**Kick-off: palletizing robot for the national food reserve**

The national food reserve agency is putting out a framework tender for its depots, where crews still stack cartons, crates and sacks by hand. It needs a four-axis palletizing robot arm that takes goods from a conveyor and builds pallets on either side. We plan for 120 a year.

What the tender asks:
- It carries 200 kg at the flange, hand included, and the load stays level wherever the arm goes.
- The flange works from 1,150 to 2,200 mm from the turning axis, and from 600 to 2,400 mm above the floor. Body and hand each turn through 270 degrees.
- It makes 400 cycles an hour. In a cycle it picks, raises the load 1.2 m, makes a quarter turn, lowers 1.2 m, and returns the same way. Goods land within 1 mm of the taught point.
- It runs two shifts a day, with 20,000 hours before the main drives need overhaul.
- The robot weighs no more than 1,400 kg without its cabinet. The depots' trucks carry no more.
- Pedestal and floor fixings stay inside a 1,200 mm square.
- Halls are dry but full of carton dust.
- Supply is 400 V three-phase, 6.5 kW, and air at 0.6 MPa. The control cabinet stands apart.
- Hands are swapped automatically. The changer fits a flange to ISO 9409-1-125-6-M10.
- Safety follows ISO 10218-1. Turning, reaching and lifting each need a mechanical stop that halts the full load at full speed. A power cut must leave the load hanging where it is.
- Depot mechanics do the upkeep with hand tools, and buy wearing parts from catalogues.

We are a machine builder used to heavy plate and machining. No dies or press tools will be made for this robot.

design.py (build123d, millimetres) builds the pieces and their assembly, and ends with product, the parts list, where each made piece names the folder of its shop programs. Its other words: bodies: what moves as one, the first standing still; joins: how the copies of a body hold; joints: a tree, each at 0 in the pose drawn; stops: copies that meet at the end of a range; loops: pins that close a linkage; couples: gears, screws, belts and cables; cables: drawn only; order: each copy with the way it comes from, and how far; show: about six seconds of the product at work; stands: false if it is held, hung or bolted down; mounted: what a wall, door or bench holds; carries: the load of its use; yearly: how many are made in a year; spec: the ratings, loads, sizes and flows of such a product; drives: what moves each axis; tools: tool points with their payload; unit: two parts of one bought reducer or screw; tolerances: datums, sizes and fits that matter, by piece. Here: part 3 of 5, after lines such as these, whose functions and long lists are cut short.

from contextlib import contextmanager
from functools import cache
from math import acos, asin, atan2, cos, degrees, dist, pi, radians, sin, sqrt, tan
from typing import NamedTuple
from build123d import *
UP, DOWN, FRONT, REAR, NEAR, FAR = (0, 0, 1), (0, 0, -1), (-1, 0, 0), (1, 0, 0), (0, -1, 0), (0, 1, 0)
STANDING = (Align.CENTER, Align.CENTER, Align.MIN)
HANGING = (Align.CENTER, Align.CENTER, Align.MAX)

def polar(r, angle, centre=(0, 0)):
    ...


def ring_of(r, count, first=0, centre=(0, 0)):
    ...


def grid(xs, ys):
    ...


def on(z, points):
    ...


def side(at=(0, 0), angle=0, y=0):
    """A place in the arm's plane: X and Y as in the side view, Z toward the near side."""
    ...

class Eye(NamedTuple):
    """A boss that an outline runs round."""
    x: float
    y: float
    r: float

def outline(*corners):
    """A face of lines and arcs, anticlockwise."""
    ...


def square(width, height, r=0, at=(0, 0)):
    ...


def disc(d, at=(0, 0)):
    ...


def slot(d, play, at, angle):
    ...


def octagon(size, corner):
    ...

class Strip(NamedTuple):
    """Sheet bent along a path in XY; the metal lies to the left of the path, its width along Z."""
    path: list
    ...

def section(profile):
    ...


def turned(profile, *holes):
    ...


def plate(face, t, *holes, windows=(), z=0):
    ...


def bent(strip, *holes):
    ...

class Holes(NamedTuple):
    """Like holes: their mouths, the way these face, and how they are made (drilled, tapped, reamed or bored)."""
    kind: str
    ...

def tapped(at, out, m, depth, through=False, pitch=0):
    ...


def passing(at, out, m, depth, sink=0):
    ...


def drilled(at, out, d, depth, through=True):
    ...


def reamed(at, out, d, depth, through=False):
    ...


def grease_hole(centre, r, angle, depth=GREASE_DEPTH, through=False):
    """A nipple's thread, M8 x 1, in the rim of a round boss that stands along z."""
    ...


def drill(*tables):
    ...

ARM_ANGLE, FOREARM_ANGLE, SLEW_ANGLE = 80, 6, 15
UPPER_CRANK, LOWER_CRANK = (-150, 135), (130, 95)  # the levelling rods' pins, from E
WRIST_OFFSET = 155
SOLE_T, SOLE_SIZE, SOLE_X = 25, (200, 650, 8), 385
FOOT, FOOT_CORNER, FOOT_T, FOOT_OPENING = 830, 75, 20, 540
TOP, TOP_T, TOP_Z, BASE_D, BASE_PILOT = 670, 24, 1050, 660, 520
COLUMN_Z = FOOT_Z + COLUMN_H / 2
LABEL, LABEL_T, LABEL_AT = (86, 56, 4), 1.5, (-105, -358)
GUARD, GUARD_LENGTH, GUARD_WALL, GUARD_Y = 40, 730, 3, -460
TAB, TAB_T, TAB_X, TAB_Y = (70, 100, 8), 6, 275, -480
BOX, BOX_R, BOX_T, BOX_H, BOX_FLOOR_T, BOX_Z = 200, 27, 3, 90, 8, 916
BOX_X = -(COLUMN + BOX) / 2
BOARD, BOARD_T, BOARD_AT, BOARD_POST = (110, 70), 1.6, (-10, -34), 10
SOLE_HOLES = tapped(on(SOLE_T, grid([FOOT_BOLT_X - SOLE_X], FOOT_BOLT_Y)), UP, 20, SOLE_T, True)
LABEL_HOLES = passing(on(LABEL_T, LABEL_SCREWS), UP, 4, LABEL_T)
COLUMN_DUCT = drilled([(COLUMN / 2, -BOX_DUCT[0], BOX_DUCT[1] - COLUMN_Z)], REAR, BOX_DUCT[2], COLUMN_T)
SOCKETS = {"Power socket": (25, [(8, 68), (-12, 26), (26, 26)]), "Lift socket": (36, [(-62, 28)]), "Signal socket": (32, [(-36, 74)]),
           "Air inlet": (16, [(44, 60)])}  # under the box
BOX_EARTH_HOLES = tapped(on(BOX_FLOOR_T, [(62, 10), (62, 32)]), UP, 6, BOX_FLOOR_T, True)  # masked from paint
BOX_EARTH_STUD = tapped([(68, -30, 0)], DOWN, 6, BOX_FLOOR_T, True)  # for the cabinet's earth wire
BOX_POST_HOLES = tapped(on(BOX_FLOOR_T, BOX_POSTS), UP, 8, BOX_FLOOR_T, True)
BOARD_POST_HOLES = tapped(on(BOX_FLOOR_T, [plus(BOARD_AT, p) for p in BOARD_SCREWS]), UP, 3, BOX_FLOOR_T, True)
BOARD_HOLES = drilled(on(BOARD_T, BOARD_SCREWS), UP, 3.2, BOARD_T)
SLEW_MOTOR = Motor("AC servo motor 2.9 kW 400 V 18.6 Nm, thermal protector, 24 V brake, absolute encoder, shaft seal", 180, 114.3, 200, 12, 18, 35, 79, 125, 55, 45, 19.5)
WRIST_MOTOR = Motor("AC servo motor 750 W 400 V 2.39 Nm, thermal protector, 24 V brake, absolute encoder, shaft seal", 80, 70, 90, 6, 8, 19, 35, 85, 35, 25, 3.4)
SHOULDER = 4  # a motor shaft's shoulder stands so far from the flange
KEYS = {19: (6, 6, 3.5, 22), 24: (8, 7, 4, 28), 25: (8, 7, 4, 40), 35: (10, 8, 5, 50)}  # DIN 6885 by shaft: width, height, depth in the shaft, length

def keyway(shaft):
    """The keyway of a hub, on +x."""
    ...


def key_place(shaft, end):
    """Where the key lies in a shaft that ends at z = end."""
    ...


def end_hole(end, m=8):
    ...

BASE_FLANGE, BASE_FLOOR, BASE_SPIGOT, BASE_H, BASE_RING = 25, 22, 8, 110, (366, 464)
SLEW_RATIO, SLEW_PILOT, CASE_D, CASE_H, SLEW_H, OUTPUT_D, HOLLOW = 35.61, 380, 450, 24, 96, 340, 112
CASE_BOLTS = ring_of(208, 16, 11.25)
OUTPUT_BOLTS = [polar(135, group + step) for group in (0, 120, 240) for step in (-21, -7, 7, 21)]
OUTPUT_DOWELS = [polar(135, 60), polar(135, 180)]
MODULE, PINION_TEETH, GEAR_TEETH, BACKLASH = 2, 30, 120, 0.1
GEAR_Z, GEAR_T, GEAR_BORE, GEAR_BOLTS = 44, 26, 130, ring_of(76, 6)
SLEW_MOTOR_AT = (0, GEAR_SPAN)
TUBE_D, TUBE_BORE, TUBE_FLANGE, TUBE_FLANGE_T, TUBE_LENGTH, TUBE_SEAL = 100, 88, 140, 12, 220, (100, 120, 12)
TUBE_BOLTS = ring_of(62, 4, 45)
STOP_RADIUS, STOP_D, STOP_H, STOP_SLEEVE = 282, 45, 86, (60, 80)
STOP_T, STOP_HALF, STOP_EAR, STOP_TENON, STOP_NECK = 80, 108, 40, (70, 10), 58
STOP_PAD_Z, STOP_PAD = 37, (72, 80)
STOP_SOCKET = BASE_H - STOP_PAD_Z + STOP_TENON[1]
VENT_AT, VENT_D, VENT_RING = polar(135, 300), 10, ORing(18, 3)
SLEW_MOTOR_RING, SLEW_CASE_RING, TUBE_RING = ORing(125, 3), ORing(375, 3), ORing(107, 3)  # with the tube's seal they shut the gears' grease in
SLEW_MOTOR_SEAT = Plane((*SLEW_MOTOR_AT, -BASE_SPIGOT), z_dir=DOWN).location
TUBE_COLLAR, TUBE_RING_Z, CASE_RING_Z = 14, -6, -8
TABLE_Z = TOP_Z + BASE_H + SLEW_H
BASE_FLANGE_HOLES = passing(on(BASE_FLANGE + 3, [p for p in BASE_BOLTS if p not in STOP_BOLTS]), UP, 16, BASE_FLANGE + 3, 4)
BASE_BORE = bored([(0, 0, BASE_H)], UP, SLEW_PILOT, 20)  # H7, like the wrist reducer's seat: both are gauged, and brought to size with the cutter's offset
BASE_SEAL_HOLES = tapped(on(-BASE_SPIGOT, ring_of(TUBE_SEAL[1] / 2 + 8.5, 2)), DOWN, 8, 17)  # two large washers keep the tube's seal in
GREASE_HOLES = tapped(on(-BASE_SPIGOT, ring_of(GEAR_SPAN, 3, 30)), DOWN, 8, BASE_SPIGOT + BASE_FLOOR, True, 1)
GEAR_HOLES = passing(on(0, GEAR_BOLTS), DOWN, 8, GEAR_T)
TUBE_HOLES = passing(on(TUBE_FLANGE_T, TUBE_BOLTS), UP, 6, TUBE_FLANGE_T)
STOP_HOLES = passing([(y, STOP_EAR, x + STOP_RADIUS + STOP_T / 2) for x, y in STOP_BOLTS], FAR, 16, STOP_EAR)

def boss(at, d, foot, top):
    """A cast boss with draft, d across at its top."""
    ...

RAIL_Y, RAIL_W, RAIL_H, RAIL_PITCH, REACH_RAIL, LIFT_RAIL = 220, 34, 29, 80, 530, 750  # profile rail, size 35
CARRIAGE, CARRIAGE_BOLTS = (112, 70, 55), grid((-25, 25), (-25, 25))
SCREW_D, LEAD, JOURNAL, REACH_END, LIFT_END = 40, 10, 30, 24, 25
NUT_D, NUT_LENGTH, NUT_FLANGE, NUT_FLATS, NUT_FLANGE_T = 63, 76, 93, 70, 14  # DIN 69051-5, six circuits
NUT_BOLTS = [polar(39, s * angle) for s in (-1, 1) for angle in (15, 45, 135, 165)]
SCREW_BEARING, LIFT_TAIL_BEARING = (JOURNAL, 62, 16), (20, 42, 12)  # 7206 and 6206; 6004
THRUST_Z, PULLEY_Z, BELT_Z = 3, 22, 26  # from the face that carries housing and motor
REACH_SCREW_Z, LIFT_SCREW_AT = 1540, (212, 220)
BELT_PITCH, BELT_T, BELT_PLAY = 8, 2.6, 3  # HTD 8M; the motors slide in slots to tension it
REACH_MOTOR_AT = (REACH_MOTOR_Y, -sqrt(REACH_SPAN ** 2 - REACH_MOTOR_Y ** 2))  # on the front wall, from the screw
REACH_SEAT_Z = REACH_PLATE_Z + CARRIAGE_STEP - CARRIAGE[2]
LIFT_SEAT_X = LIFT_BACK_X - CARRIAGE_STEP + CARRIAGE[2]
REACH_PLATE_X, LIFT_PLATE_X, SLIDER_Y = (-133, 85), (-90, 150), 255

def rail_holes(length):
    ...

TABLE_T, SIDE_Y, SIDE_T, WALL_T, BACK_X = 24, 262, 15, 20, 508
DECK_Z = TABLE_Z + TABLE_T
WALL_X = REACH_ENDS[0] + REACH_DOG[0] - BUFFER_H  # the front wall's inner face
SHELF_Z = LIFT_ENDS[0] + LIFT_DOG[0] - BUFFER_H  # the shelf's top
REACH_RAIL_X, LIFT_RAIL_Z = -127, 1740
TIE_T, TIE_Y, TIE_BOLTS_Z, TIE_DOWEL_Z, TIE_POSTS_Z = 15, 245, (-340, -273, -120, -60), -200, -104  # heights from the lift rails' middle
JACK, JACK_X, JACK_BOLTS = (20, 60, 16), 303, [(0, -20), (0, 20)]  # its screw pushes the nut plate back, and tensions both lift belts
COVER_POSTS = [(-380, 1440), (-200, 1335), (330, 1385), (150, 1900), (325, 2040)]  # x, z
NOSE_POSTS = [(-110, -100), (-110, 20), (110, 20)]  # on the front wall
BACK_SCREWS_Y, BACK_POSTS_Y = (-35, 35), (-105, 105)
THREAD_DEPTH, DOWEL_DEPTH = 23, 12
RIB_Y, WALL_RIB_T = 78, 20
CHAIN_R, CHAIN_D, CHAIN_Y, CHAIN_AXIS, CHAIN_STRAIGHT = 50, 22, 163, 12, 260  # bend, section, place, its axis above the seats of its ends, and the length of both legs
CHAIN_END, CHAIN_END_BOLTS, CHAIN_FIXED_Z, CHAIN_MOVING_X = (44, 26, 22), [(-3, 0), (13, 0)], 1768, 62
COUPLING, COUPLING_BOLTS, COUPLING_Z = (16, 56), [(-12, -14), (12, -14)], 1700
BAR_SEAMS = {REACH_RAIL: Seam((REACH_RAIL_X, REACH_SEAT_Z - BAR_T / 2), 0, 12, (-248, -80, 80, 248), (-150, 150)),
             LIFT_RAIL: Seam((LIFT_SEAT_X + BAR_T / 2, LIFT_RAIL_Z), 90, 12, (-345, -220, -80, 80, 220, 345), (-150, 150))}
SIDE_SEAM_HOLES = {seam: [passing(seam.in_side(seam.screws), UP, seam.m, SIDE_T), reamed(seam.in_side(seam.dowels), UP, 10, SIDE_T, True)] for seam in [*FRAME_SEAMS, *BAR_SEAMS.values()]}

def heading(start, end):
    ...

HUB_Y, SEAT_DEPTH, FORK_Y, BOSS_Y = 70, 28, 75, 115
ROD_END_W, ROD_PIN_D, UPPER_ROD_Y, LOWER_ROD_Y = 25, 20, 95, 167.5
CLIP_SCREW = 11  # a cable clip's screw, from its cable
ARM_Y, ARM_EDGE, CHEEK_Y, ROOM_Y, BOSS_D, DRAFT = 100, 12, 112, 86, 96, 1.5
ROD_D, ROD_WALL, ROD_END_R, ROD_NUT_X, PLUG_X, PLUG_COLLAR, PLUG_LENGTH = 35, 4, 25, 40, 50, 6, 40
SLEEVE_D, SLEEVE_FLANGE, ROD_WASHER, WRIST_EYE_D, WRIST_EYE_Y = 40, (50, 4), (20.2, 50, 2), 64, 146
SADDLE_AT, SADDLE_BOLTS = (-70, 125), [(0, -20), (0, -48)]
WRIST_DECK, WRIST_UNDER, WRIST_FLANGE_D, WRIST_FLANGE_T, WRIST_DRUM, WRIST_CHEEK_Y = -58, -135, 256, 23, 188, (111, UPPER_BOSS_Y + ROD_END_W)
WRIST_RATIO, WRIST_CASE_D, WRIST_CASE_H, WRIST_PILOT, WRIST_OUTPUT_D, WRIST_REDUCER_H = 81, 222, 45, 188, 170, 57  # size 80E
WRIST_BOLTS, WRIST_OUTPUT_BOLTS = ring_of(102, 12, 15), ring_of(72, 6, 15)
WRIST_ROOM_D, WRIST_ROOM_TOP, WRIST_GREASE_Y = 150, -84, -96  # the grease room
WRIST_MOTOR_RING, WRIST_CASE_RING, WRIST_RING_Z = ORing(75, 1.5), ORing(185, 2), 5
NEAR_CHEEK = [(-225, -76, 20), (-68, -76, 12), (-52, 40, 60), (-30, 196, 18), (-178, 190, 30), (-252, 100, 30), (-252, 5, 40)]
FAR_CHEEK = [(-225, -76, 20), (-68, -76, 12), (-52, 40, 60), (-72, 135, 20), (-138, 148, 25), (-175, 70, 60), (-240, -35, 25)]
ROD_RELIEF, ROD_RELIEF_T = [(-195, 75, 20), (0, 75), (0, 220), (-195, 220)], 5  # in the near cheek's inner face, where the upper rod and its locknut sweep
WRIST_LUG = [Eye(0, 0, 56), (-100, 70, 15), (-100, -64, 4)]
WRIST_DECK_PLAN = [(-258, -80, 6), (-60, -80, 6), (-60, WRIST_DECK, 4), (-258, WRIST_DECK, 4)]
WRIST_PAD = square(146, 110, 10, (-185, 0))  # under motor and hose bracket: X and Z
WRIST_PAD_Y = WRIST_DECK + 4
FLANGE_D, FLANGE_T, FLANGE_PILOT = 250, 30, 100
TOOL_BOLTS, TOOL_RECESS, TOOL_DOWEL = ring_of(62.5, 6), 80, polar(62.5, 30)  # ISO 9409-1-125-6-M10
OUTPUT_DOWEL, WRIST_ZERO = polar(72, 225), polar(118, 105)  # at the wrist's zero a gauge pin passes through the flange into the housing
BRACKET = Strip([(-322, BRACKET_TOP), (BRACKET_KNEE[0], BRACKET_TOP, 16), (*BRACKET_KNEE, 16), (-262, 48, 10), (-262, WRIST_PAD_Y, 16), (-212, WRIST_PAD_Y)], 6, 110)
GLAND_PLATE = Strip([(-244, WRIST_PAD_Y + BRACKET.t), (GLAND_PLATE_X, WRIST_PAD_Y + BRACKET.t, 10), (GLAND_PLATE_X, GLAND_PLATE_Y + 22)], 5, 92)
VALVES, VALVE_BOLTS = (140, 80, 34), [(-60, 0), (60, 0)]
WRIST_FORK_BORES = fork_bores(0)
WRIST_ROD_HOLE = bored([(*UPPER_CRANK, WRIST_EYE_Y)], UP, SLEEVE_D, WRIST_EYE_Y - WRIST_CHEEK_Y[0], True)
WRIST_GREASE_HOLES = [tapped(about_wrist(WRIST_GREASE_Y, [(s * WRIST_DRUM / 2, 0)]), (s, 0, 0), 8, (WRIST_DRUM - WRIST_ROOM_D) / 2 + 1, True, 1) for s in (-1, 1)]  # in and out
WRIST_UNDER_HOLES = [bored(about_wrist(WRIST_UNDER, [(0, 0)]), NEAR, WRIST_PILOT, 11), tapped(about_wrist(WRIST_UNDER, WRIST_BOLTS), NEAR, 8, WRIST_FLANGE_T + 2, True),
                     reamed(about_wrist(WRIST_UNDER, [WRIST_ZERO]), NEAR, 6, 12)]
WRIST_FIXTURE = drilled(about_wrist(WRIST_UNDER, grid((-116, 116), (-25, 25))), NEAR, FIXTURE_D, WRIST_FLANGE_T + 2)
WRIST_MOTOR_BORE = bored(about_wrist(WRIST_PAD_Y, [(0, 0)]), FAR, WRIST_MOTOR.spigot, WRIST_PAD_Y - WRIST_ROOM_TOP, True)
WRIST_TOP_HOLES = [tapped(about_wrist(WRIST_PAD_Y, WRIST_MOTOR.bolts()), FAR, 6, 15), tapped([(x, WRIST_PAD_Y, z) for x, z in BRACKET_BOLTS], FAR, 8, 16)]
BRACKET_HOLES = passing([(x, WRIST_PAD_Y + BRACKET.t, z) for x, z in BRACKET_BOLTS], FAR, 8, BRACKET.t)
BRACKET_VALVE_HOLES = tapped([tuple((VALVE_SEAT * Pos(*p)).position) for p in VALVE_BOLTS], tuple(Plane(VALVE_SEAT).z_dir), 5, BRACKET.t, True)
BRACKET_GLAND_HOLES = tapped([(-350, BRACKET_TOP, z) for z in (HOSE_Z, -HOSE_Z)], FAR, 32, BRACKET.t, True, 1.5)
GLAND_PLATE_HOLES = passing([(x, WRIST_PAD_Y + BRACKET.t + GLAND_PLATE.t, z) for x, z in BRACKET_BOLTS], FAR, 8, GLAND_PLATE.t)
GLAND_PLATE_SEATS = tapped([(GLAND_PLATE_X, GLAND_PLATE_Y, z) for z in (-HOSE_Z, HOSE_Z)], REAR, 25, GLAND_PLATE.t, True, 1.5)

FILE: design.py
FLANGE_PROFILE = [(40, 6, 1), (TOOL_RECESS, 6), (TOOL_RECESS, 0, 0.5), (FLANGE_D, 0, 2), (FLANGE_D, FLANGE_T, 2), (FLANGE_PILOT, FLANGE_T, 0.5), (FLANGE_PILOT, FLANGE_T - 6), (40, FLANGE_T - 6, 1)]
FLANGE_HOLES = passing(on(0, WRIST_OUTPUT_BOLTS), DOWN, 10, FLANGE_T, 11)
FLANGE_TOOL_HOLES = [tapped(on(0, TOOL_BOLTS), DOWN, 10, 20), reamed(on(0, [TOOL_DOWEL]), DOWN, 10, 12)]
FLANGE_PIN_HOLES = [reamed(on(FLANGE_T, [OUTPUT_DOWEL]), UP, 10, 14), reamed(on(FLANGE_T, [WRIST_ZERO]), UP, 6, FLANGE_T, True)]
FLANGE_RIM_HOLES = [drilled([(*polar(FLANGE_D / 2, a), FLANGE_T / 2)], (*polar(1, a), 0), 10, 14, False) for a in range(0, 360, 30)]
WRIST_AXIS = Plane((-WRIST_OFFSET, 0, 0), x_dir=REAR, z_dir=FAR)
WRIST_MOTOR_SEAT = WRIST_AXIS.offset(WRIST_PAD_Y).location


def rod_relief():
    with BuildPart() as relief:
        extrude(Pos(0, 0, WRIST_CHEEK_Y[0]) * outline(*ROD_RELIEF), ROD_RELIEF_T, taper=45)
    return relief.part


@cache
def wrist_casting():
    """Flange and drum about the wrist's axis, the motor's deck, two cheeks, and the fork for the forearm."""
    with BuildPart() as wrist:
        drum = [(0, WRIST_UNDER), (WRIST_FLANGE_D, WRIST_UNDER), (WRIST_FLANGE_D, WRIST_UNDER + WRIST_FLANGE_T - 3, 2), (WRIST_DRUM + 8, WRIST_UNDER + WRIST_FLANGE_T + 1),
                (WRIST_DRUM, WRIST_UNDER + WRIST_FLANGE_T + 5), (WRIST_DRUM, WRIST_DECK - 6), (0, WRIST_DECK - 6)]
        revolve(WRIST_AXIS * section(drum), Axis(WRIST_AXIS.origin, FAR))
        extrude(outline(*WRIST_DECK_PLAN), WRIST_CHEEK_Y[0] + 2, both=True, taper=1)
        extrude(Plane.XZ.offset(-WRIST_PAD_Y) * WRIST_PAD, 8, dir=NEAR)
        for s, cheek in ((1, NEAR_CHEEK), (-1, FAR_CHEEK)):
            with BuildPart(mode=Mode.PRIVATE) as wall:
                extrude(Pos(0, 0, s * WRIST_CHEEK_Y[0]) * outline(*cheek), s * (WRIST_CHEEK_Y[1] - WRIST_CHEEK_Y[0]), taper=3)
                fillet(wall.edges().group_by(Axis.Z)[-(s > 0)], 5)
            add(wall.part)
            extrude(Pos(0, 0, s * FORK_Y) * outline(*WRIST_LUG), s * (CHEEK_Y + 0.5 - FORK_Y), taper=2)
            boss((0, 0), BOSS_D - 6, s * CHEEK_Y, s * BOSS_Y)
        add(rod_relief(), mode=Mode.SUBTRACT)
        boss(UPPER_CRANK, WRIST_EYE_D, WRIST_CHEEK_Y[0] + ROD_RELIEF_T, WRIST_CHEEK_Y[0])
        boss(UPPER_CRANK, WRIST_EYE_D, WRIST_CHEEK_Y[1] - 1, WRIST_EYE_Y)
        revolve(WRIST_AXIS * section([(0, WRIST_UNDER), (WRIST_ROOM_D, WRIST_UNDER), (WRIST_ROOM_D, WRIST_ROOM_TOP, 6), (0, WRIST_ROOM_TOP)]),
                Axis(WRIST_AXIS.origin, FAR), mode=Mode.SUBTRACT)
    return wrist.part


def make_wrist_housing():
    with BuildPart() as wrist:
        add(wrist_casting())
        drill(*WRIST_FORK_BORES, WRIST_ROD_HOLE, *WRIST_UNDER_HOLES, WRIST_FIXTURE, WRIST_MOTOR_BORE, *WRIST_TOP_HOLES, *WRIST_GREASE_HOLES)
        add(WRIST_MOTOR_SEAT * WRIST_MOTOR_RING.face_groove(), mode=Mode.SUBTRACT)
    return wrist.part


def make_tool_flange():
    return turned(FLANGE_PROFILE, FLANGE_HOLES, *FLANGE_TOOL_HOLES, *FLANGE_PIN_HOLES, *FLANGE_RIM_HOLES)


def make_hose_bracket():
    return bent(BRACKET, BRACKET_HOLES, BRACKET_VALVE_HOLES, BRACKET_GLAND_HOLES)


def make_gland_plate():
    return bent(GLAND_PLATE, GLAND_PLATE_HOLES, GLAND_PLATE_SEATS)


# ---------------------------------------------------------------- covers: origin on the slew axis, at the turntable's underside

SLOT_Y, COVER_Y, COVER_T, COVER_EDGE = 130, 323, 4, 24
# The rim, anticlockwise: x, height, and how far the facet that starts there leans in.
COVER_RIM = [(-350, -11, 4), (500, 24, 5), (532, 154, 5), (490, 794, 6), (442, 879, 6), (360, 912, 5), (135, 909, 10), (-250, 596, 14), (-480, 370, 5), (-480, 118, 5)]
# Notches in the rim: from x, to x, and the y that they reach.
ROD_NOTCH = (-310, 405, 193)
FRAME_NOTCHES = [(-357, 467, 196), (-338, 448, 293)]  # stepped, under the frame
PANEL_T, PANEL_W = 2, 2 * SLOT_Y - 4
NOSE_POST = 60
NOSE_X = WALL_X - WALL_T - NOSE_POST - PANEL_T
NOSE = Strip([(NOSE_X + 26, 350), (NOSE_X, 342, 10), (NOSE_X, 118, 24), (-352, -8, 24), (-322, -8)], PANEL_T, PANEL_W)
NOSE_HOLES = passing([(NOSE_X, REACH_SCREW_Z + z - TABLE_Z, -y) for y, z in NOSE_POSTS], FRONT, 8, PANEL_T)
BACK_H, BACK_FLANGE = 572, 24  # the rear panel
BACK = Strip([(-BACK_FLANGE, -PANEL_W / 2), (PANEL_T, -PANEL_W / 2, 4), (PANEL_T, PANEL_W / 2, 4), (-BACK_FLANGE, PANEL_W / 2)], PANEL_T, BACK_H)
BACK_Z = TABLE_Z + BACK_H / 2 - 2
GLANDS = [(-85, 1780), (-20, 1780), (80, 1780)]  # y, z
BACK_SCREWS = grid(BACK_SCREWS_Y, [SHELF_Z - WALL_T / 2]) + grid(BACK_POSTS_Y, [LIFT_RAIL_Z + TIE_POSTS_Z])
BACK_HOLES = passing([(PANEL_T, y, z - BACK_Z) for y, z in BACK_SCREWS], REAR, 8, PANEL_T)
GLAND_HOLES = drilled([(PANEL_T, y, z - BACK_Z) for y, z in GLANDS], REAR, 40.5, PANEL_T)


def cover_holes(hand):
    return passing([(hand * x, z - TABLE_Z, COVER_Y) for x, z in COVER_POSTS], UP, 8, COVER_T)


@cache
def cover_hull(hand, wall=0):
    """The near (1) or far (-1) cover as a faceted solid; with a wall, the room inside it."""
    with BuildPart() as hull:
        with Locations((0, 450, COVER_Y - wall)):
            Box(1400, 1400, COVER_Y - SLOT_Y + 4 * wall, align=HANGING)
        for (x0, y0, lean), (x1, y1, _) in zip(COVER_RIM, [*COVER_RIM[1:], COVER_RIM[0]]):
            out = Vector(hand * (y1 - y0), x0 - x1).normalized() * cos(radians(lean)) + Vector(0, 0, sin(radians(lean)))
            split(bisect_by=Plane(Vector(hand * x0, y0, SLOT_Y) - out * wall, z_dir=out), keep=Keep.BOTTOM)
        fillet(hull.edges().filter_by(lambda e: e.center().Z > SLOT_Y + 1), COVER_EDGE - wall)
    return hull.part


def notch(x0, x1, depth, hand, height, span):
    with Locations((hand * (x0 + x1) / 2, height, depth)):
        Box(x1 - x0, span, depth, align=HANGING, mode=Mode.SUBTRACT)


def cover(hand):
    with BuildPart() as shell:
        add(cover_hull(hand))
        add(cover_hull(hand, COVER_T), mode=Mode.SUBTRACT)
        for step in FRAME_NOTCHES:
            notch(*step, hand, 0, 120)
        if hand > 0:
            notch(*ROD_NOTCH, hand, 700, 600)
        drill(cover_holes(hand))
    return shell.part


def make_near_cover():
    return cover(1)


def make_far_cover():
    return cover(-1)


def make_nose_panel():
    return bent(NOSE, NOSE_HOLES)


def make_rear_panel():
    return bent(BACK, BACK_HOLES, GLAND_HOLES)

# ---------------------------------------------------------------- bought parts

HEADS = {3: (5.5, 2.5), 4: (7, 3), 5: (8.5, 4), 6: (10, 5), 8: (13, 6), 10: (16, 8), 12: (18, 10), 16: (24, 14)}  # ISO 4762: head, key
BUTTONS = {4: (7.6, 2.2, 2.5), 6: (10.5, 3.3, 4), 8: (14, 4.4, 5)}  # ISO 7380: head, its height, key
FLATS = {8: 13, 16: 24, 20: 30}
WASHERS = {6: (6.4, 12, 1.6), 8: (8.4, 16, 1.6), 20: (21, 37, 3)}  # ISO 7089
LARGE_WASHER = (8.4, 24, 2)  # ISO 7093
CONDUIT_D = 28
CLAMP_HOLES = (34, 65)  # conduits, from the rod
SADDLE_HOLES = [(35, 48), (35, 79)]


def hexagon(flats, z, height, mode=Mode.ADD):
    extrude(Pos(0, 0, z) * outline(*ring_of(flats / sqrt(3), 6)), height, dir=UP, mode=mode)


def shank(m, length):
    return [(0, -length), (m, -length, min(0.6, m * 0.12)), (m, 0)]


def make_screw(m, length):
    head, key = HEADS[m]
    with BuildPart() as screw:
        revolve(section([*shank(m, length), (head, 0), (head, m, m / 10), (0, m)]), Axis.Z)
        hexagon(key, 0.45 * m, m, Mode.SUBTRACT)
    return screw.part


def make_button_screw(m, length):
    head, height, key = BUTTONS[m]
    with BuildPart() as screw:
        revolve(section([*shank(m, length), (head, 0), (head, 0.15 * height), (0.8 * head, 0.65 * height), (0.5 * head, height), (0, height)]), Axis.Z)
        hexagon(key, 0.4 * height, m, Mode.SUBTRACT)
    return screw.part


def make_hex_bolt(m, length):
    with BuildPart() as bolt:
        revolve(section([*shank(m, length), (0, 0)]), Axis.Z)
        hexagon(FLATS[m], 0, 0.625 * m)
    return bolt.part


def make_nut(m, flats, height):
    with BuildPart() as nut:
        hexagon(flats, 0, height)
        Cylinder(m / 2, height, align=STANDING, mode=Mode.SUBTRACT)
    return nut.part


def make_ring(bore, d, length):
    return turned([(bore, 0), (d, 0), (d, length), (bore, length)])


def make_o_ring(ring):
    with BuildPart() as cord:
        Torus((ring.bore + ring.cord) / 2, ring.cord / 2)
    return cord.part


def make_dowel():
    return turned([(0, 0), (10, 0, 1), (10, 24, 1), (0, 24)])


def make_diamond_pin():
    """A shank to press in, an undercut, and a head that is relieved to two lands, on +y and -y."""
    shank, lands, neck, head = 10.02, 9.99, 6.5, DOWEL_DEPTH + 1  # p6 and g6, in holes reamed 10 H7
    with BuildPart() as pin:
        add(turned([(0, 0), (shank, 0, 1), (shank, DOWEL_DEPTH), (neck, DOWEL_DEPTH), (neck, head), (lands, head), (lands, 24, 1), (0, 24)]))
        extrude(Pos(0, 0, head) * (disc(20) - outline((4, 0), (0, 7.5), (-4, 0), (0, -7.5))), 24 - head, dir=UP, mode=Mode.SUBTRACT)
    return pin.part


def race(size, play):
    """Where the rings of a bearing meet: a cone that widens toward +z in a taper bearing, else the balls' groove."""
    bore, d, width = size
    mean = bore + 0.42 * (d - bore) + play
    if size in (SCREW_BEARING, LIFT_TAIL_BEARING):
        return [(mean, 0), (mean, width / 4), (mean + 6, width / 2), (mean, width * 3 / 4), (mean, width)]
    return [(mean - 2, 0), (mean + 8, width)]


def make_inner_ring(size):
    return turned([(size[0], 0, 0.5), *race(size, 0), (size[0], size[2], 0.5)])


def make_outer_ring(size):
    return turned([(size[1], 0, 0.5), (size[1], size[2], 0.5), *race(size, 0.04)[::-1]])


def make_seal(size):
    """A radial shaft seal; its open side is z = 0."""
    bore, d, width = size
    return turned([(bore, 1.5), (bore + 3, 1.5), (bore + 3, width - 2), (d - 4, width - 2), (d - 4, 0), (d, 0, 0.4), (d, width), (bore + 1, width), (bore, 3)])


def make_post(m, length, stud, flats):
    """A hexagon spacer: stud below z = 0, thread in its top."""
    with BuildPart() as post:
        revolve(section([*shank(m, stud), (0, 0)]), Axis.Z)
        hexagon(flats, 0, length)
        drill(post_hole(m, length))
    return post.part


def post_hole(m, length):
    return tapped([(0, 0, length)], UP, m, min(2.25 * m, length - 3))


def motor_section(motor):
    """The body: a square with its corners cut away for the screws."""
    return octagon(motor.side, motor.side - (motor.circle / 2 - 0.75 * motor.bolt - 4) * sqrt(2))


def rotor_profile(motor, play=0):
    drum, tail, back = motor.side / 2 + 8 * play, 0.7 * motor.shaft + play, -motor.stator - motor.brake
    return [(0, back - 15 - play), (tail, back - 15 - play), (tail, 18 - motor.stator - play), (drum, 18 - motor.stator - play), (drum, play - 22), (motor.shaft + 6 + play, play - 22),
            (motor.shaft + 6 + play, SHOULDER), (motor.shaft, SHOULDER), (motor.shaft, motor.stub, 0.5), (0, motor.stub)]


def make_stator(motor):
    with BuildPart() as stator:
        extrude(square(motor.side, motor.side, motor.side / 10), motor.flange, dir=DOWN)
        extrude(motor_section(motor), motor.stator, dir=DOWN)
        Cylinder(motor.spigot / 2 - 0.02, 3, align=STANDING)
        revolve(section(rotor_profile(motor, 0.1)), Axis.Z, mode=Mode.SUBTRACT)
        drill(motor.holes())
    return stator.part


def motor_plug(at, d):
    with Locations(Plane(at, z_dir=FAR).location):
        Cylinder(d / 2, at[1] * 0.6, align=HANGING)


def make_brake(motor):
    with BuildPart() as brake:
        extrude(Pos(0, 0, -motor.stator) * motor_section(motor), motor.brake, dir=DOWN)
        motor_plug(motor.plugs()[0], 0.65 * motor.brake)
        revolve(section(rotor_profile(motor, 0.1)), Axis.Z, mode=Mode.SUBTRACT)
    return brake.part


def make_encoder(motor):
    top = -motor.stator - motor.brake
    with BuildPart() as encoder:
        revolve(section([(0, top), (0.65 * motor.side, top), (0.65 * motor.side, top - motor.encoder, 4), (0, top - motor.encoder)]), Axis.Z)
        motor_plug(motor.plugs()[1], 0.55 * motor.encoder)
        revolve(section(rotor_profile(motor, 0.1)), Axis.Z, mode=Mode.SUBTRACT)
    return encoder.part


def key_plan(shaft):
    width, _, _, length = KEYS[shaft]
    return slot(width, (length - width) / 2, (0, 0), 0)


def make_key(shaft):
    return plate(key_plan(shaft), KEYS[shaft][1])


def keyed_shaft(profile, shaft, end, *holes):
    with BuildPart() as part:
        revolve(section(profile), Axis.Z)
        extrude(key_place(shaft, end) * key_plan(shaft), KEYS[shaft][1], mode=Mode.SUBTRACT)
        drill(*holes)
    return part.part


def make_rotor(motor):
    return keyed_shaft(rotor_profile(motor), motor.shaft, motor.stub, motor.end_hole())


# The slew reducer: z = 0 is the seat of its case.
SLEW_CASE_HOLES = passing(on(CASE_H, CASE_BOLTS), UP, 12, CASE_H)
SLEW_OUTPUT_HOLES = [tapped(on(SLEW_H, OUTPUT_BOLTS), UP, 16, 30), tapped(on(SLEW_H, TUBE_BOLTS), UP, 6, 16)]
SLEW_INPUT_Z = GEAR_Z + GEAR_T - BASE_H
SLEW_INPUT_HOLES = tapped(on(SLEW_INPUT_Z, GEAR_BOLTS), DOWN, 8, 18)


def carrier(d, foot, top, play):
    """The turning part of a cycloidal reducer, held between its two main bearings."""
    a, b = foot + 0.25 * (top - foot), foot + 0.6 * (top - foot)
    return [(d + play, foot), (d + play, a - play), (d + 14 + play, a - play), (d + 14 + play, b + play), (d + play, b + play), (d + play, top)]


def make_slew_case():
    return turned([*carrier(OUTPUT_D, -18, 80, 0.1)[::-1], (SLEW_PILOT - 0.04, -18, 1), *SLEW_CASE_RING.shaft_groove(SLEW_PILOT - 0.04, BASE_BORE.d, CASE_RING_Z),
                   (SLEW_PILOT - 0.04, 0), (CASE_D, 0, 1), (CASE_D, CASE_H, 1), (384, CASE_H), (384, 80, 4)], SLEW_CASE_HOLES)


def make_slew_output():
    return turned([*carrier(OUTPUT_D, -18, 80, 0), (OUTPUT_D, SLEW_H, 1), (HOLLOW, SLEW_H), (HOLLOW, 50.1), *carrier(170, -18, 50.1, 0.1)[::-1]],
                  *SLEW_OUTPUT_HOLES, reamed(on(SLEW_H, OUTPUT_DOWELS), UP, 10, 12), drilled([(*VENT_AT, SLEW_H)], UP, VENT_D, SLEW_H + 18))


def make_slew_input():
    return turned([(HOLLOW, SLEW_INPUT_Z - 10), (GEAR_BORE - 0.03, SLEW_INPUT_Z - 10, 1), (GEAR_BORE - 0.03, SLEW_INPUT_Z), (170, SLEW_INPUT_Z),
                   *carrier(170, -18, 50.1, 0)[1:-1], (170, 50), (HOLLOW, 50)], SLEW_INPUT_HOLES)


# The wrist reducer hangs under its seat, z = 0.
WRIST_CASE_HOLES = passing(on(-WRIST_CASE_H, WRIST_BOLTS), DOWN, 8, WRIST_CASE_H)
WRIST_OUTPUT_HOLES = tapped(on(-WRIST_REDUCER_H, WRIST_OUTPUT_BOLTS), DOWN, 10, 20)
WRIST_OUTPUT_DOWEL = reamed(on(-WRIST_REDUCER_H, [OUTPUT_DOWEL]), DOWN, 10, DOWEL_DEPTH)
INPUT_GEAR_END = WRIST_PAD_Y - WRIST_UNDER + 20
INPUT_GEAR_HOLE = passing([(0, 0, INPUT_GEAR_END)], UP, 6, INPUT_GEAR_END - WRIST_MOTOR.stub, INPUT_GEAR_END - WRIST_MOTOR.stub - 14)


def make_wrist_case():
    return turned([*carrier(WRIST_OUTPUT_D, -50, 10, 0.1)[::-1], (WRIST_PILOT, -50, 1), (WRIST_PILOT, -WRIST_CASE_H), (WRIST_CASE_D, -WRIST_CASE_H, 1), (WRIST_CASE_D, 0, 1),
                   (WRIST_PILOT - 0.04, 0), *WRIST_CASE_RING.shaft_groove(WRIST_PILOT - 0.04, WRIST_PILOT, WRIST_RING_Z), (WRIST_PILOT - 0.04, 10, 1)], WRIST_CASE_HOLES)


def make_wrist_output():
    face = -WRIST_REDUCER_H
    return turned([(0, face - 5), (FLANGE_PILOT - 0.04, face - 5, 1), (FLANGE_PILOT - 0.04, face), (WRIST_OUTPUT_D, face, 1), *carrier(WRIST_OUTPUT_D, -50, 10, 0)[1:],
                   (25, 10), (25, -24), (0, -24)], WRIST_OUTPUT_HOLES, WRIST_OUTPUT_DOWEL)


def make_wrist_input():
    stub = WRIST_MOTOR.stub
    with BuildPart() as gear:
        revolve(section([(WRIST_MOTOR.shaft, SHOULDER), (34, SHOULDER), (34, stub + 8, 2), (24, stub + 8), (24, INPUT_GEAR_END, 1), (0, INPUT_GEAR_END), (0, stub + 1), (WRIST_MOTOR.shaft, stub + 1)]), Axis.Z)
        extrude(keyway(WRIST_MOTOR.shaft), stub + 1, dir=UP, mode=Mode.SUBTRACT)
        drill(INPUT_GEAR_HOLE)
    return gear.part


def rail_section(play=0):
    a, w = RAIL_W / 2 + play, RAIL_W / 2 - 4 + play
    half = [(a, 0), (a, 9), (w, 13), (w, 17), (a, 21), (a, RAIL_H - 3 + play), (a - 3, RAIL_H + play)]
    return Plane.YZ * outline(*half, *[(-y, z) for y, z in reversed(half)])


def rail_screw_holes(length):
    return Holes("drilled", on(RAIL_H, rail_holes(length)), UP, 9, RAIL_H, True, sink=(14, 12))


CARRIAGE_HOLES = tapped(on(CARRIAGE[2], CARRIAGE_BOLTS), UP, 8, 13)


def make_rail(length):
    with BuildPart() as rail:
        extrude(rail_section(), length / 2, both=True)
        drill(rail_screw_holes(length))
    return rail.part


def make_carriage(hand):
    """Its grease nipple is on the -y side, at the end that hand names."""
    with BuildPart() as carriage:
        with Locations((0, 0, 9.5)):
            Box(80, CARRIAGE[1], CARRIAGE[2] - 9.5, align=STANDING)
            Box(CARRIAGE[0], CARRIAGE[1] - 2, CARRIAGE[2] - 11, align=STANDING)
        extrude(rail_section(0.05), CARRIAGE[0], both=True, mode=Mode.SUBTRACT)
        with Locations(Plane((hand * (CARRIAGE[0] / 2 - 8), 1 - CARRIAGE[1] / 2, 36), z_dir=NEAR).location):
            Cylinder(4, 5, align=STANDING)
            Cylinder(3, 11, align=STANDING)
        drill(CARRIAGE_HOLES)
    return carriage.part


LOCKNUT_T = 20
NUT_HOLES = passing(on(NUT_FLANGE_T, NUT_BOLTS), UP, 8, NUT_FLANGE_T)


NUT_GREASE = grease_hole((0, 0, NUT_FLANGE_T / 2), NUT_FLANGE / 2, 180)


def screw_end_holes(tail, stub, tail_bearing):
    return end_hole(-stub), end_hole(tail + tail_bearing[2] - 1)


def make_ball_screw(tail, stub, end, shoulder, pulley_z, tail_bearing):
    """From the pulley's end, below z = 0, to the tail journal."""
    journal, tip = tail_bearing[0], tail + tail_bearing[2] - 1
    return keyed_shaft([(0, -stub), (end, -stub, 0.5), (end, -pulley_z), (JOURNAL, -pulley_z, 0.5), (JOURNAL, shoulder), (SCREW_D, shoulder), (SCREW_D, tail - 2),
                        (journal + 5, tail - 2), (journal + 5, tail), (journal, tail), (journal, tip, 1), (0, tip)], end, -stub, *screw_end_holes(tail, stub, tail_bearing))


def make_ball_nut():
    with BuildPart() as nut:
        revolve(section([(SCREW_D + 0.1, -NUT_LENGTH), (NUT_D, -NUT_LENGTH, 1), (NUT_D, 0), (NUT_FLANGE, 0), (NUT_FLANGE, NUT_FLANGE_T, 1), (SCREW_D + 0.1, NUT_FLANGE_T)]), Axis.Z)
        Box(2 * NUT_FLANGE, NUT_FLATS, 3 * NUT_LENGTH, mode=Mode.INTERSECT)
        drill(NUT_HOLES, NUT_GREASE)
    return nut.part


def make_locknut():
    with BuildPart() as nut:
        revolve(section([(JOURNAL, 0), (48, 0, 1), (48, LOCKNUT_T - 3), (42, LOCKNUT_T - 3), (42, LOCKNUT_T), (JOURNAL, LOCKNUT_T)]), Axis.Z)
        with PolarLocations(24, 4):
            Box(5, 5, 10, align=STANDING, mode=Mode.SUBTRACT)
        with PolarLocations(19.5, 4, 45):  # the clamp screws are worked from the outer face
            Cylinder(2, 3, align=STANDING, mode=Mode.SUBTRACT)
    return nut.part


def pulley_radius(teeth):
    return teeth * BELT_PITCH / pi / 2 - 0.69


def make_pulley(teeth, shaft, start, end, width, flanged, band=BELT_Z):
    """An HTD pulley on a shaft along +z, from its shoulder to just past its end; the belt starts at band."""
    r, face = pulley_radius(teeth), band - 3
    with BuildPart() as pulley:
        extrude(Pos(0, 0, start) * disc(shaft + 18), end + 1 - start, dir=UP)
        with BuildSketch(Plane.XY.offset(face)):
            Circle(r)
            with PolarLocations(r - 0.7, teeth):
                Circle(2.6, mode=Mode.SUBTRACT)
        extrude(amount=min(width + 6, end + 1 - face))
        if flanged:
            with Locations((0, 0, face), (0, 0, band + width + 1)):
                Cylinder(r + 4, 2, align=STANDING)
        extrude([disc(shaft), keyway(shaft)], end + 1, dir=UP, mode=Mode.SUBTRACT)
    return pulley.part


def make_belt(teeth, span, width):
    """Round the screw's pulley at the origin and the motor's on +x."""
    def loop(more):
        return outline(Eye(0, 0, pulley_radius(teeth[1]) + more), Eye(span, 0, pulley_radius(teeth[0]) + more))

    return plate(loop(BELT_T), width, windows=[loop(0)])


SWITCH_H, SWITCH_THREAD, SWITCH_BACK = SIDE_Y - SLIDER_Y - 2, 24, 30


def make_switch():
    return turned([(0, -SWITCH_BACK), (9, -SWITCH_BACK), (9, -SWITCH_THREAD), (12, -SWITCH_THREAD), (12, SWITCH_H, 0.5), (0, SWITCH_H)])


def make_rod_end():
    with BuildPart() as end:
        Cylinder(ROD_END_R, 18)
        with Locations(Plane.YZ.offset(26).location):
            Cylinder(10, 52, align=STANDING)
            Cone(8, 10, 6, align=HANGING)
        Sphere(17.55, mode=Mode.SUBTRACT)
    return end.part


def make_rod_ball():
    with BuildPart() as ball:
        Sphere(17.5)
        Box(40, 40, ROD_END_W, mode=Mode.INTERSECT)
        Cylinder(ROD_PIN_D / 2, ROD_END_W, mode=Mode.SUBTRACT)
    return ball.part


def make_conduit_clamp(skew=0):
    """A slit polyamide clip on a rod along z, with two conduits on +y."""
    with BuildPart() as clamp:
        extrude(outline(Eye(0, 0, ROD_D / 2 + 5), Eye(0, CLAMP_HOLES[1], 20)), 8, both=True)
        Cylinder(ROD_D / 2, 16, mode=Mode.SUBTRACT)
        with Locations((0, -15)):
            Box(2, 20, 16, mode=Mode.SUBTRACT)
        with Locations([Pos(0, y) * Rot(0, skew, 0) for y in CLAMP_HOLES]):
            Cylinder(CONDUIT_D / 2 + 0.75, 50, mode=Mode.SUBTRACT)
    return clamp.part


SADDLE_FOOT_HOLES = passing(on(8, SADDLE_BOLTS), UP, 6, 8)


def make_conduit_saddle():
    with BuildPart() as saddle:
        extrude(square(16, 76, 3, (0, -20)), 8)
        extrude(Plane.YZ * outline((-10, 4), (16, 4), *[Eye(*hole, 20) for hole in SADDLE_HOLES]), 7, both=True)
        extrude([Plane.YZ * disc(CONDUIT_D + 1.5, hole) for hole in SADDLE_HOLES], 8, both=True, mode=Mode.SUBTRACT)
        drill(SADDLE_FOOT_HOLES)
    return saddle.part


def make_fitting(m, stud, bore, length):
    """A gland, socket or air inlet: thread below z = 0, hexagon and body above."""
    with BuildPart() as fitting:
        revolve(section([*shank(m, stud), (m + 2, 0), (m + 2, length, 2), (0, length)]), Axis.Z)
        hexagon(m + 5, 0, 7)
        if bore:
            Cylinder(bore / 2, 4 * length, mode=Mode.SUBTRACT)
    return fitting.part


GLAND_NECK, GLAND_STUD, GLAND_LENGTH = 4, 12, 24
GLAND_BEND, GLAND_TAIL, HOSE_D, HOSE_BEND, HOSE_TAIL = 32, 14, 20, 28, 30


def make_gland(m, conduit):
    """Its clip holds a corrugated conduit by the ribs, and the insert under it grips the cable"""
    return make_fitting(m, GLAND_STUD, conduit + 1, GLAND_LENGTH)


def make_elbow_gland(m, conduit, bend, tail):
    """Thread below z = 0; the conduit leaves toward +x. The elbow swivels until its nut is tight."""
    with BuildPart() as gland:
        add(make_fitting(m, GLAND_STUD, 0, 8))
        for d, mode in ((conduit + 8, Mode.ADD), (conduit + 1.5, Mode.SUBTRACT)):
            revolve(Pos(0, 0, GLAND_NECK) * disc(d), Axis((bend, 0, GLAND_NECK), FAR), 90, mode=mode)
            extrude(Plane.YZ.offset(bend) * disc(d, (0, GLAND_NECK + bend)), tail, dir=REAR, mode=mode)
        extrude(Pos(0, 0, GLAND_NECK) * disc(conduit + 1.5), 20, dir=DOWN, mode=Mode.SUBTRACT)
    return gland.part


ENCODER_D, FOOT_PLATE, CLIP_AXIS = 7, 4, 5
CHAIN_END_HOLES, COUPLING_HOLES = passing(on(FOOT_PLATE, CHAIN_END_BOLTS), UP, 4, FOOT_PLATE), passing(on(FOOT_PLATE, COUPLING_BOLTS), UP, 4, FOOT_PLATE)
CLIP_HOLE = passing([(0, CLIP_SCREW, FOOT_PLATE)], UP, 4, FOOT_PLATE)


def make_chain_end():
    """An open channel, which the chain leaves toward +x; the comb at its tail grips the cable."""
    length, width, height = CHAIN_END
    with BuildPart() as end:
        Box(*CHAIN_END, align=STANDING)
        with Locations((10, 0, FOOT_PLATE)):
            Box(length, width - 3, height, align=STANDING, mode=Mode.SUBTRACT)
        extrude(Plane.YZ * disc(ENCODER_D, (0, CHAIN_AXIS)), length, both=True, mode=Mode.SUBTRACT)
        drill(CHAIN_END_HOLES)
    return end.part


def make_coupling():
    """Socket and plug along x, on their foot."""
    d, length = COUPLING
    with BuildPart() as coupling:
        extrude(square(34, 26, 3, (0, -6)), FOOT_PLATE)
        extrude(square(20, 10), CHAIN_AXIS)
        extrude(Plane.YZ * disc(d, (0, CHAIN_AXIS)), length / 2, both=True)
        drill(COUPLING_HOLES)
    return coupling.part


def make_cable_clip():
    """The cable runs along x."""
    with BuildPart() as clip:
        extrude(square(12, CLIP_SCREW + 5, at=(0, (CLIP_SCREW + 5) / 2)), FOOT_PLATE)
        extrude(Plane.YZ * square(2 * CLIP_AXIS, 2 * CLIP_AXIS, 3, (0, CLIP_AXIS)), 6, both=True)
        extrude(Plane.YZ * disc(ENCODER_D, (0, CLIP_AXIS)), 6, both=True, mode=Mode.SUBTRACT)
        drill(CLIP_HOLE)
    return clip.part


def make_grommet(d, t):
    return turned([(d - 8, -t - 2), (d + 3, -t - 2, 1), (d + 3, -t), (d, -t), (d, 0), (d + 6, 0), (d + 6, 2.5, 1), (d - 8, 2.5, 1)])


# The cables' lanes through duct and tube, on a circle, and the diameter of the cable in each; the earth wire runs in the middle.
LANE_R, MIDDLE = 27, 12
LANES = {0: 10, 2: 7, 4: 5, 5: 10, 6: 5, 7: 7, 8: 7, 9: 7, 10: 9, 11: 13, MIDDLE: 5}
LUG_WIRE = (11, 0, 14)


def lane_at(lane):
    up, across = polar(LANE_R * (lane != MIDDLE), 30 * lane)
    return -up, across


def make_cable_grip():
    """A split rubber insert, 3% over the tube's bore, with a lip on its mouth: it carries the cables' weight, and keeps their twist in the column."""
    d, lip = TUBE_BORE + 2.6, TUBE_FLANGE_T
    return turned([(0, -14), (d, -14, 2), (d, lip), (104, lip), (104, lip + 3), (84, lip + 3), (76, 8), (0, 8)],
                  *[drilled([(*lane_at(lane), 8)], UP, cable_d - 0.2, 22) for lane, cable_d in LANES.items()])


def make_earth_lug():
    with BuildPart() as lug:
        extrude(outline(Eye(0, 0, 6), Eye(*LUG_WIRE[:2], 4)), 1)
        with Locations(LUG_WIRE[:2]):
            Cylinder(3.5, LUG_WIRE[2], align=STANDING)
        Hole(3.2)
    return lug.part


VALVE_HOLES = passing(on(VALVES[2], VALVE_BOLTS), UP, 5, VALVES[2])
VALVE_PORTS = grid((-36, -12, 12, 36), (-24, 24))
VALVE_PORT_Z = VALVES[2] + 22


def make_valve_island():
    return plate(square(*VALVES[:2], 4), VALVES[2], VALVE_HOLES)


def make_valve_coils():
    with BuildPart() as coils:
        with Locations((0, 0, VALVES[2])):
            Box(96, 70, 6, align=STANDING)
            with Locations(VALVE_PORTS):
                Cylinder(9, VALVE_PORT_Z - VALVES[2], align=STANDING)
    return coils.part


CHANGER_T = 30
CHANGER_HOLES = passing(on(-CHANGER_T, TOOL_BOLTS), DOWN, 10, CHANGER_T, 11)
CHANGER_PORTS = [Plane((*polar(92, angle), -CHANGER_T / 2), z_dir=(*polar(1, angle), 0)).location for angle in (190, 180, 170)]  # release, and two that feed the hand


CONTACTS_ANGLE, CONTACTS_R = 135, 112
CONTACTS_PLUG = Plane((*polar(CONTACTS_R + 12, CONTACTS_ANGLE), -CHANGER_T / 2), z_dir=(*polar(1, CONTACTS_ANGLE), 0)).location


def make_changer_contacts():
    """The changer's signal module: sprung contacts to the hand, and one plug for these and for the changer's own two switches"""
    with BuildPart() as module:
        revolve(Rot(0, 0, CONTACTS_ANGLE - 18) * section([(160, -CHANGER_T), (2 * CONTACTS_R, -CHANGER_T, 2), (2 * CONTACTS_R, -2, 2), (160, -2)]), Axis.Z, 36)
        with Locations(CONTACTS_PLUG):
            Cylinder(7, 14, align=HANGING)
    return module.part


def make_changer():
    """The robot's side of a pneumatic tool changer: plate, pilot, air fittings, and the locking boss with its balls' groove."""
    lock = -CHANGER_T
    with BuildPart() as changer:
        revolve(section([(0, lock - 24), (72, lock - 24, 4), (72, lock - 16), (66, lock - 13), (72, lock - 10), (72, lock), (160, lock, 2), (160, 0), (TOOL_RECESS - 0.04, 0),
                         (TOOL_RECESS - 0.04, 5, 1), (0, 5)]), Axis.Z)
        with Locations(CHANGER_PORTS):
            Cylinder(6, 14, align=HANGING)
        drill(CHANGER_HOLES, reamed(on(0, [TOOL_DOWEL]), UP, 10, 14))
    return changer.part


# ---------------------------------------------------------------- places, in the order of assembly

PLACES, BODIES, JOINS, ORDER = {}, {"pedestal": []}, [], []
BENCHES = [ORDER]


def fit(piece, body, *places):
    """Gives a piece more copies on a body, and returns their names."""
    first = len(PLACES.setdefault(piece, []))
    PLACES[piece] += places
    names = [f"{piece}-{first + k + 1}" for k in range(len(places))]
    BODIES.setdefault(body, []).extend(names)
    return names


def step(names, way=None, travel=0, **how):
    BENCHES[-1].append({"put": list(names), **({"from": [round(v, 6) for v in way], "travel": travel} if way else {}), **how})
    return names


def put(piece, body, places, way=None, travel=0, **how):
    return step(fit(piece, body, *(places if isinstance(places, list) else [places])), way, travel, **how)


@contextmanager
def bench(name, way=None, travel=0, **how):
    """What is built aside, and then brought in as one."""
    BENCHES.append([])
    yield
    steps = BENCHES.pop()
    BENCHES[-1].append({"group": name, "steps": steps})
    step(["@" + name], way, travel, **how)


def join(kind, ones, others):
    JOINS.extend([a, b, kind] for a in ones for b in others)


def z_of(place, sign=1):
    return tuple(Plane(place).z_dir * sign)


def x_of(place, sign=1):
    return tuple(Plane(place).x_dir * sign)


def at(place, *point):
    return [round(v, 3) for v in (place * Pos(*point)).position]


def seated(piece, body, place, holes, travel, beyond=None):
    """A copy in each hole; beyond is the move that brings it before the hole, where the straight way is barred."""
    seats = [place * seat for seat in holes.seats()]
    if beyond:
        return put(piece, body, seats, path=[[round(v * travel, 4) for v in z_of(seats[0])], list(beyond)])
    return put(piece, body, seats, z_of(seats[0]), travel)


def screws(m, length, body, place, holes, kind="Screw", travel=0, beyond=None):
    return seated(f"{kind} M{m}x{length}", body, place, holes, travel or length + 2, beyond)


def dowels(body, place, holes, host):
    seats = [place * mouth * Pos(0, 0, -holes.depth) for mouth in holes.mouths()]
    join("press", put("Dowel", body, seats, z_of(seats[0]), holes.depth + 8), host)


def diamond_pins(body, place, holes, host, mates=((0, 0),)):
    """They only clock: the lands of each stand across the line to its mate, the pilot or dowel that centres."""
    seats = [place * Plane(spot, x_dir=(*polar(1, heading(mate, spot)), 0), z_dir=holes.out).location * Pos(0, 0, -holes.depth) for spot, mate in zip(holes.at, mates)]
    join("press", put("Diamond pin", body, seats, z_of(seats[0]), holes.depth + 8), host)


def locating_pins(body, place, holes, host):
    """Blind holes can't be reamed through both pieces: each pair takes one dowel and one diamond pin."""
    dowels(body, place, holes._replace(at=holes.at[::2]), host)
    diamond_pins(body, place, holes._replace(at=holes.at[1::2]), host, holes.at[::2])


def driven_dowels(place, holes, host):
    """Dowels that are driven through a plate of the frame into the piece behind it."""
    dowels("body", place, holes._replace(depth=holes.depth + DOWEL_DEPTH), host)


def nipple(body, place, holes):
    """A grease nipple in the rim of a boss that stands along z."""
    seat = place * Plane(holes.at[0], x_dir=Vector(holes.out).cross(Vector(UP)), z_dir=holes.out).location
    put("Grease nipple", body, seat, z_of(seat), 10)


def bearing(name, outer_body, inner_body, place, pressed_into=(), travel=45):
    """A bearing that goes against the place's z into its seat."""
    outer, inner = fit(name + " outer ring", outer_body, place), fit(name + " inner ring", inner_body, place)
    step(outer + inner, z_of(place), travel)
    join("press", outer, pressed_into)


def earth(body, place, holes):
    seated("Earth lug", body, place, holes, 10)
    screws(6, 10, body, place * Pos(0, 0, 1), holes)


def motor(name, body, place):
    step([*fit(name + " motor", body, place), *fit(name + " brake", body, place), *fit(name + " encoder", body, place), *fit(name + " rotor", name.lower() + " rotor", place)])


def key(shaft, body, place, end):
    put("Key {0}x{1}x{3}".format(*KEYS[shaft]), body, place * key_place(shaft, end), x_of(place), 12)


def end_screw(body, place, end, beyond=None, washer="End washer"):
    seated(washer, body, place, end_hole(end + 1), 50, beyond)
    screws(8, 20, body, place, end_hole(end + 5), travel=50, beyond=beyond)


# Socket screws are of class 10.9, hexagon ones of 8.8. Screws and nuts on what turns or swings go in with threadlocker; the others are held by their preload.
FLIP = Rot(180, 0, 0)
BOTH = (Pos(), FLIP)

# Pedestal: the floor's anchors, which hold the sole plates and the guard, belong to the site.
PEDESTAL = Rot(0, 0, -SLEW_ANGLE)
FOOT_AT, BOX_AT, BASE_AT = PEDESTAL * Pos(0, 0, SOLE_T), PEDESTAL * Pos(BOX_X, 0, BOX_Z), PEDESTAL * Pos(0, 0, TOP_Z)
FAR_COLUMN_AT = PEDESTAL * Rot(0, 0, 180) * Pos(0, 0, COLUMN_Z)
soles = put("Sole plate", "pedestal", [PEDESTAL * Rot(0, 0, a) * Pos(SOLE_X, 0) for a in (0, 180)])
with bench("pedestal", UP, 50):
    foot = put("Foot", "pedestal", FOOT_AT)
    column = put("Near column", "pedestal", PEDESTAL * Pos(0, 0, COLUMN_Z), UP, 50) + put("Far column", "pedestal", FAR_COLUMN_AT, z_of(PEDESTAL * Rot(-90, 0, 0)), 50)
    box = put("Box wall", "pedestal", BOX_AT * Pos(0, 0, BOX_FLOOR_T + BOX_H / 2), x_of(PEDESTAL, -1), 50)
    box_floor = put("Box floor", "pedestal", BOX_AT, DOWN, 30)
    box_rim = put("Box rim", "pedestal", BOX_AT * Pos(0, 0, BOX_FLOOR_T + BOX_H), UP, 30)
    top = put("Top plate", "pedestal", BASE_AT * Pos(0, 0, -TOP_T), UP, 50)
join("weld", column, foot + top + box + box_rim)  # MAG fillet welds
join("weld", column[:1], column[1:])
join("weld", box, box_floor + box_rim)
for place in PLACES["Sole plate"]:
    seated("Washer M20", "pedestal", place * Pos(0, 0, FOOT_T), SOLE_HOLES, 50, x_of(place, 200))
    screws(20, 45, "pedestal", place * Pos(0, 0, FOOT_T + WASHERS[20][2]), SOLE_HOLES, "Bolt", beyond=x_of(place, 200))
with bench("guard", UP, 50):
    tabs = put("Guard tab", "pedestal", [PEDESTAL * Pos(x, TAB_Y) for x in (-TAB_X, TAB_X)])
    join("weld", put("Guard bar", "pedestal", PEDESTAL * Pos(0, GUARD_Y, TAB_T + GUARD / 2), UP, 30), tabs)
seated("Duct grommet", "pedestal", FAR_COLUMN_AT, COLUMN_DUCT, 15)
put("Rating plate", "pedestal", FOOT_AT * Pos(*LABEL_AT, FOOT_T), UP, 20)
screws(4, 8, "pedestal", FOOT_AT * Pos(*LABEL_AT, FOOT_T), LABEL_HOLES, "Button screw")
for name, (_, spots) in SOCKETS.items():
    put(name, "pedestal", [BOX_AT * Pos(*spot) * FLIP for spot in spots], DOWN, 20)
earth("pedestal", BOX_AT, BOX_EARTH_HOLES)
seated("Washer M6", "pedestal", BOX_AT, BOX_EARTH_STUD, 10)
screws(6, 10, "pedestal", BOX_AT * Pos(0, 0, -WASHERS[6][2]), BOX_EARTH_STUD)
BOARD_PLACE = BOX_AT * Pos(*BOARD_AT, BOX_FLOOR_T + BOARD_POST)
seated("Board post", "pedestal", BOX_AT, BOARD_POST_HOLES, 20)
put("Battery board", "pedestal", BOARD_PLACE, UP, 100)
screws(3, 6, "pedestal", BOARD_PLACE, BOARD_HOLES)
seated("Box post", "pedestal", BOX_AT, BOX_POST_HOLES, 110)

# Slew drive
SLEW_MOTOR_PLACE = BASE_AT * Pos(*SLEW_MOTOR_AT, -BASE_SPIGOT) * Rot(0, 0, 90)
REDUCER_AT, OUTPUT_AT = BASE_AT * Pos(0, 0, BASE_H), Pos(0, 0, TOP_Z + BASE_H)
MESH = Rot(0, 0, 180 / GEAR_TEETH)
STOP_AT = REDUCER_AT * Pos(-STOP_RADIUS, 0)
STOP_BLOCK_AT = BASE_AT * Plane.YZ.location * Pos(0, STOP_PAD_Z, -STOP_RADIUS - STOP_T / 2)
with bench("base", UP, 260):
    base = put("Base", "pedestal", BASE_AT)
    join("press", put("Tube seal", "pedestal", BASE_AT * Pos(0, 0, TUBE_SEAL[2] - BASE_SPIGOT) * FLIP, DOWN, 20), base)
    seated("Seal washer", "pedestal", BASE_AT, BASE_SEAL_HOLES, 10)
    screws(8, 16, "pedestal", BASE_AT * Pos(0, 0, -LARGE_WASHER[2]), BASE_SEAL_HOLES)
    seated("Grease nipple", "pedestal", BASE_AT, GREASE_HOLES, 20)
    put("Slew motor O-ring", "pedestal", BASE_AT * SLEW_MOTOR_SEAT * Pos(0, 0, -SLEW_MOTOR_RING.depth / 2), DOWN, 10)
    with bench("slew motor", DOWN, 100):
        motor("Slew", "pedestal", SLEW_MOTOR_PLACE)
        key(SLEW_MOTOR.shaft, "slew rotor", SLEW_MOTOR_PLACE, SLEW_MOTOR.stub)
        put("Pinion", "slew rotor", SLEW_MOTOR_PLACE * Pos(0, 0, SHOULDER), UP, 80)
        end_screw("slew rotor", SLEW_MOTOR_PLACE, SLEW_MOTOR.stub)
    screws(12, 35, "pedestal", SLEW_MOTOR_PLACE, SLEW_MOTOR.holes())
screws(16, 45, "pedestal", BASE_AT, BASE_FLANGE_HOLES)

with bench("slew reducer", UP, 90):
    slew_output = fit("Slew reducer output", "body", OUTPUT_AT)
    step(fit("Slew reducer case", "pedestal", REDUCER_AT) + slew_output + fit("Slew reducer input", "centre gear", REDUCER_AT * MESH))
    put("Slew case O-ring", "pedestal", REDUCER_AT * Pos(0, 0, CASE_RING_Z), in_place="opened")
    put("Centre gear", "centre gear", BASE_AT * MESH * Pos(0, 0, GEAR_Z), DOWN, 20)
    screws(8, 40, "centre gear", BASE_AT * MESH * Pos(0, 0, GEAR_Z), GEAR_HOLES)
screws(12, 45, "pedestal", REDUCER_AT, SLEW_CASE_HOLES)
TABLE_AT = Pos(0, 0, TABLE_Z)
with bench("cable tube", UP, TUBE_LENGTH + 5):
    cable_tube = put("Cable tube", "body", TABLE_AT)
    put("Tube O-ring", "body", TABLE_AT * Pos(0, 0, TUBE_RING_Z), in_place="opened")
screws(6, 25, "body", TABLE_AT, TUBE_HOLES)
join("press", put("Cable grip", "body", TABLE_AT * PEDESTAL, UP, 30), cable_tube)
locating_pins("body", TABLE_AT, reamed(on(0, OUTPUT_DOWELS), UP, 10, DOWEL_DEPTH), slew_output)
with bench("slew stop", x_of(PEDESTAL, -1), 100):
    stop_block = put("Stop block", "pedestal", STOP_BLOCK_AT)
    stop_pin = put("Stop pin", "pedestal", STOP_AT, UP, STOP_SOCKET + 5)
    join("press", stop_pin, stop_block + put("Stop sleeve", "pedestal", STOP_AT, UP, STOP_H + 5))
screws(16, 100, "pedestal", STOP_BLOCK_AT, STOP_HOLES)

# Body frame and rails
WALL_AT = Plane.YZ.location * Pos(0, REACH_SCREW_Z, WALL_X - WALL_T)
SHELF_AT = Pos(0, 0, SHELF_Z - WALL_T)
JACK_AT = SHELF_AT * Pos(JACK_X, 0, -JACK[2])
RIBS_AT = [side(y=y + WALL_RIB_T / 2) for y in (-RIB_Y, RIB_Y)]
REACH_MOTOR_PLACE = WALL_AT * Pos(*REACH_MOTOR_AT, WALL_T) * FLIP
SIDES_AT = [side((0, DECK_Z), y=-SIDE_Y), side((0, DECK_Z), y=SIDE_Y + SIDE_T)]
UPRIGHT = Plane((0, 0, 0), x_dir=UP, z_dir=FRONT).location
REACH_RAILS = [Pos(REACH_RAIL_X, s * RAIL_Y, REACH_SEAT_Z) * Rot(0, 0, 90 - 90 * s) for s in (-1, 1)]
LIFT_RAILS = [Pos(LIFT_SEAT_X, s * RAIL_Y, LIFT_RAIL_Z) * UPRIGHT * Rot(0, 0, 90 - 90 * s) for s in (-1, 1)]


def outside(k, holes):
    """A side plate's holes as they are reached from outside the frame."""
    return holes.from_behind() if k else holes


def close_seam(k, seam, host):
    bolts, pins = SIDE_SEAM_HOLES[seam]
    screws(seam.m, 35, "body", SIDES_AT[k], outside(k, bolts))
    driven_dowels(SIDES_AT[k], outside(k, pins), host)


def frame_side(k, *way_in):
    """A side plate with its two rails, which are screwed to their bars first."""
    with bench(f"side {k + 1}", *way_in):
        put("Side plate", "body", SIDES_AT[k])
        for name, length, place in (("Reach", REACH_RAIL, REACH_RAILS[k]), ("Lift", LIFT_RAIL, LIFT_RAILS[k])):
            with bench(f"{name.lower()} rail {k + 1}", (FAR, NEAR)[k], 20):
                bar = put(name + " bar", "body", place)
                put(name + " rail", "body", place, z_of(place), 40)
                screws(8, 30, "body", place, rail_screw_holes(length), travel=50)
            close_seam(k, BAR_SEAMS[length], bar)
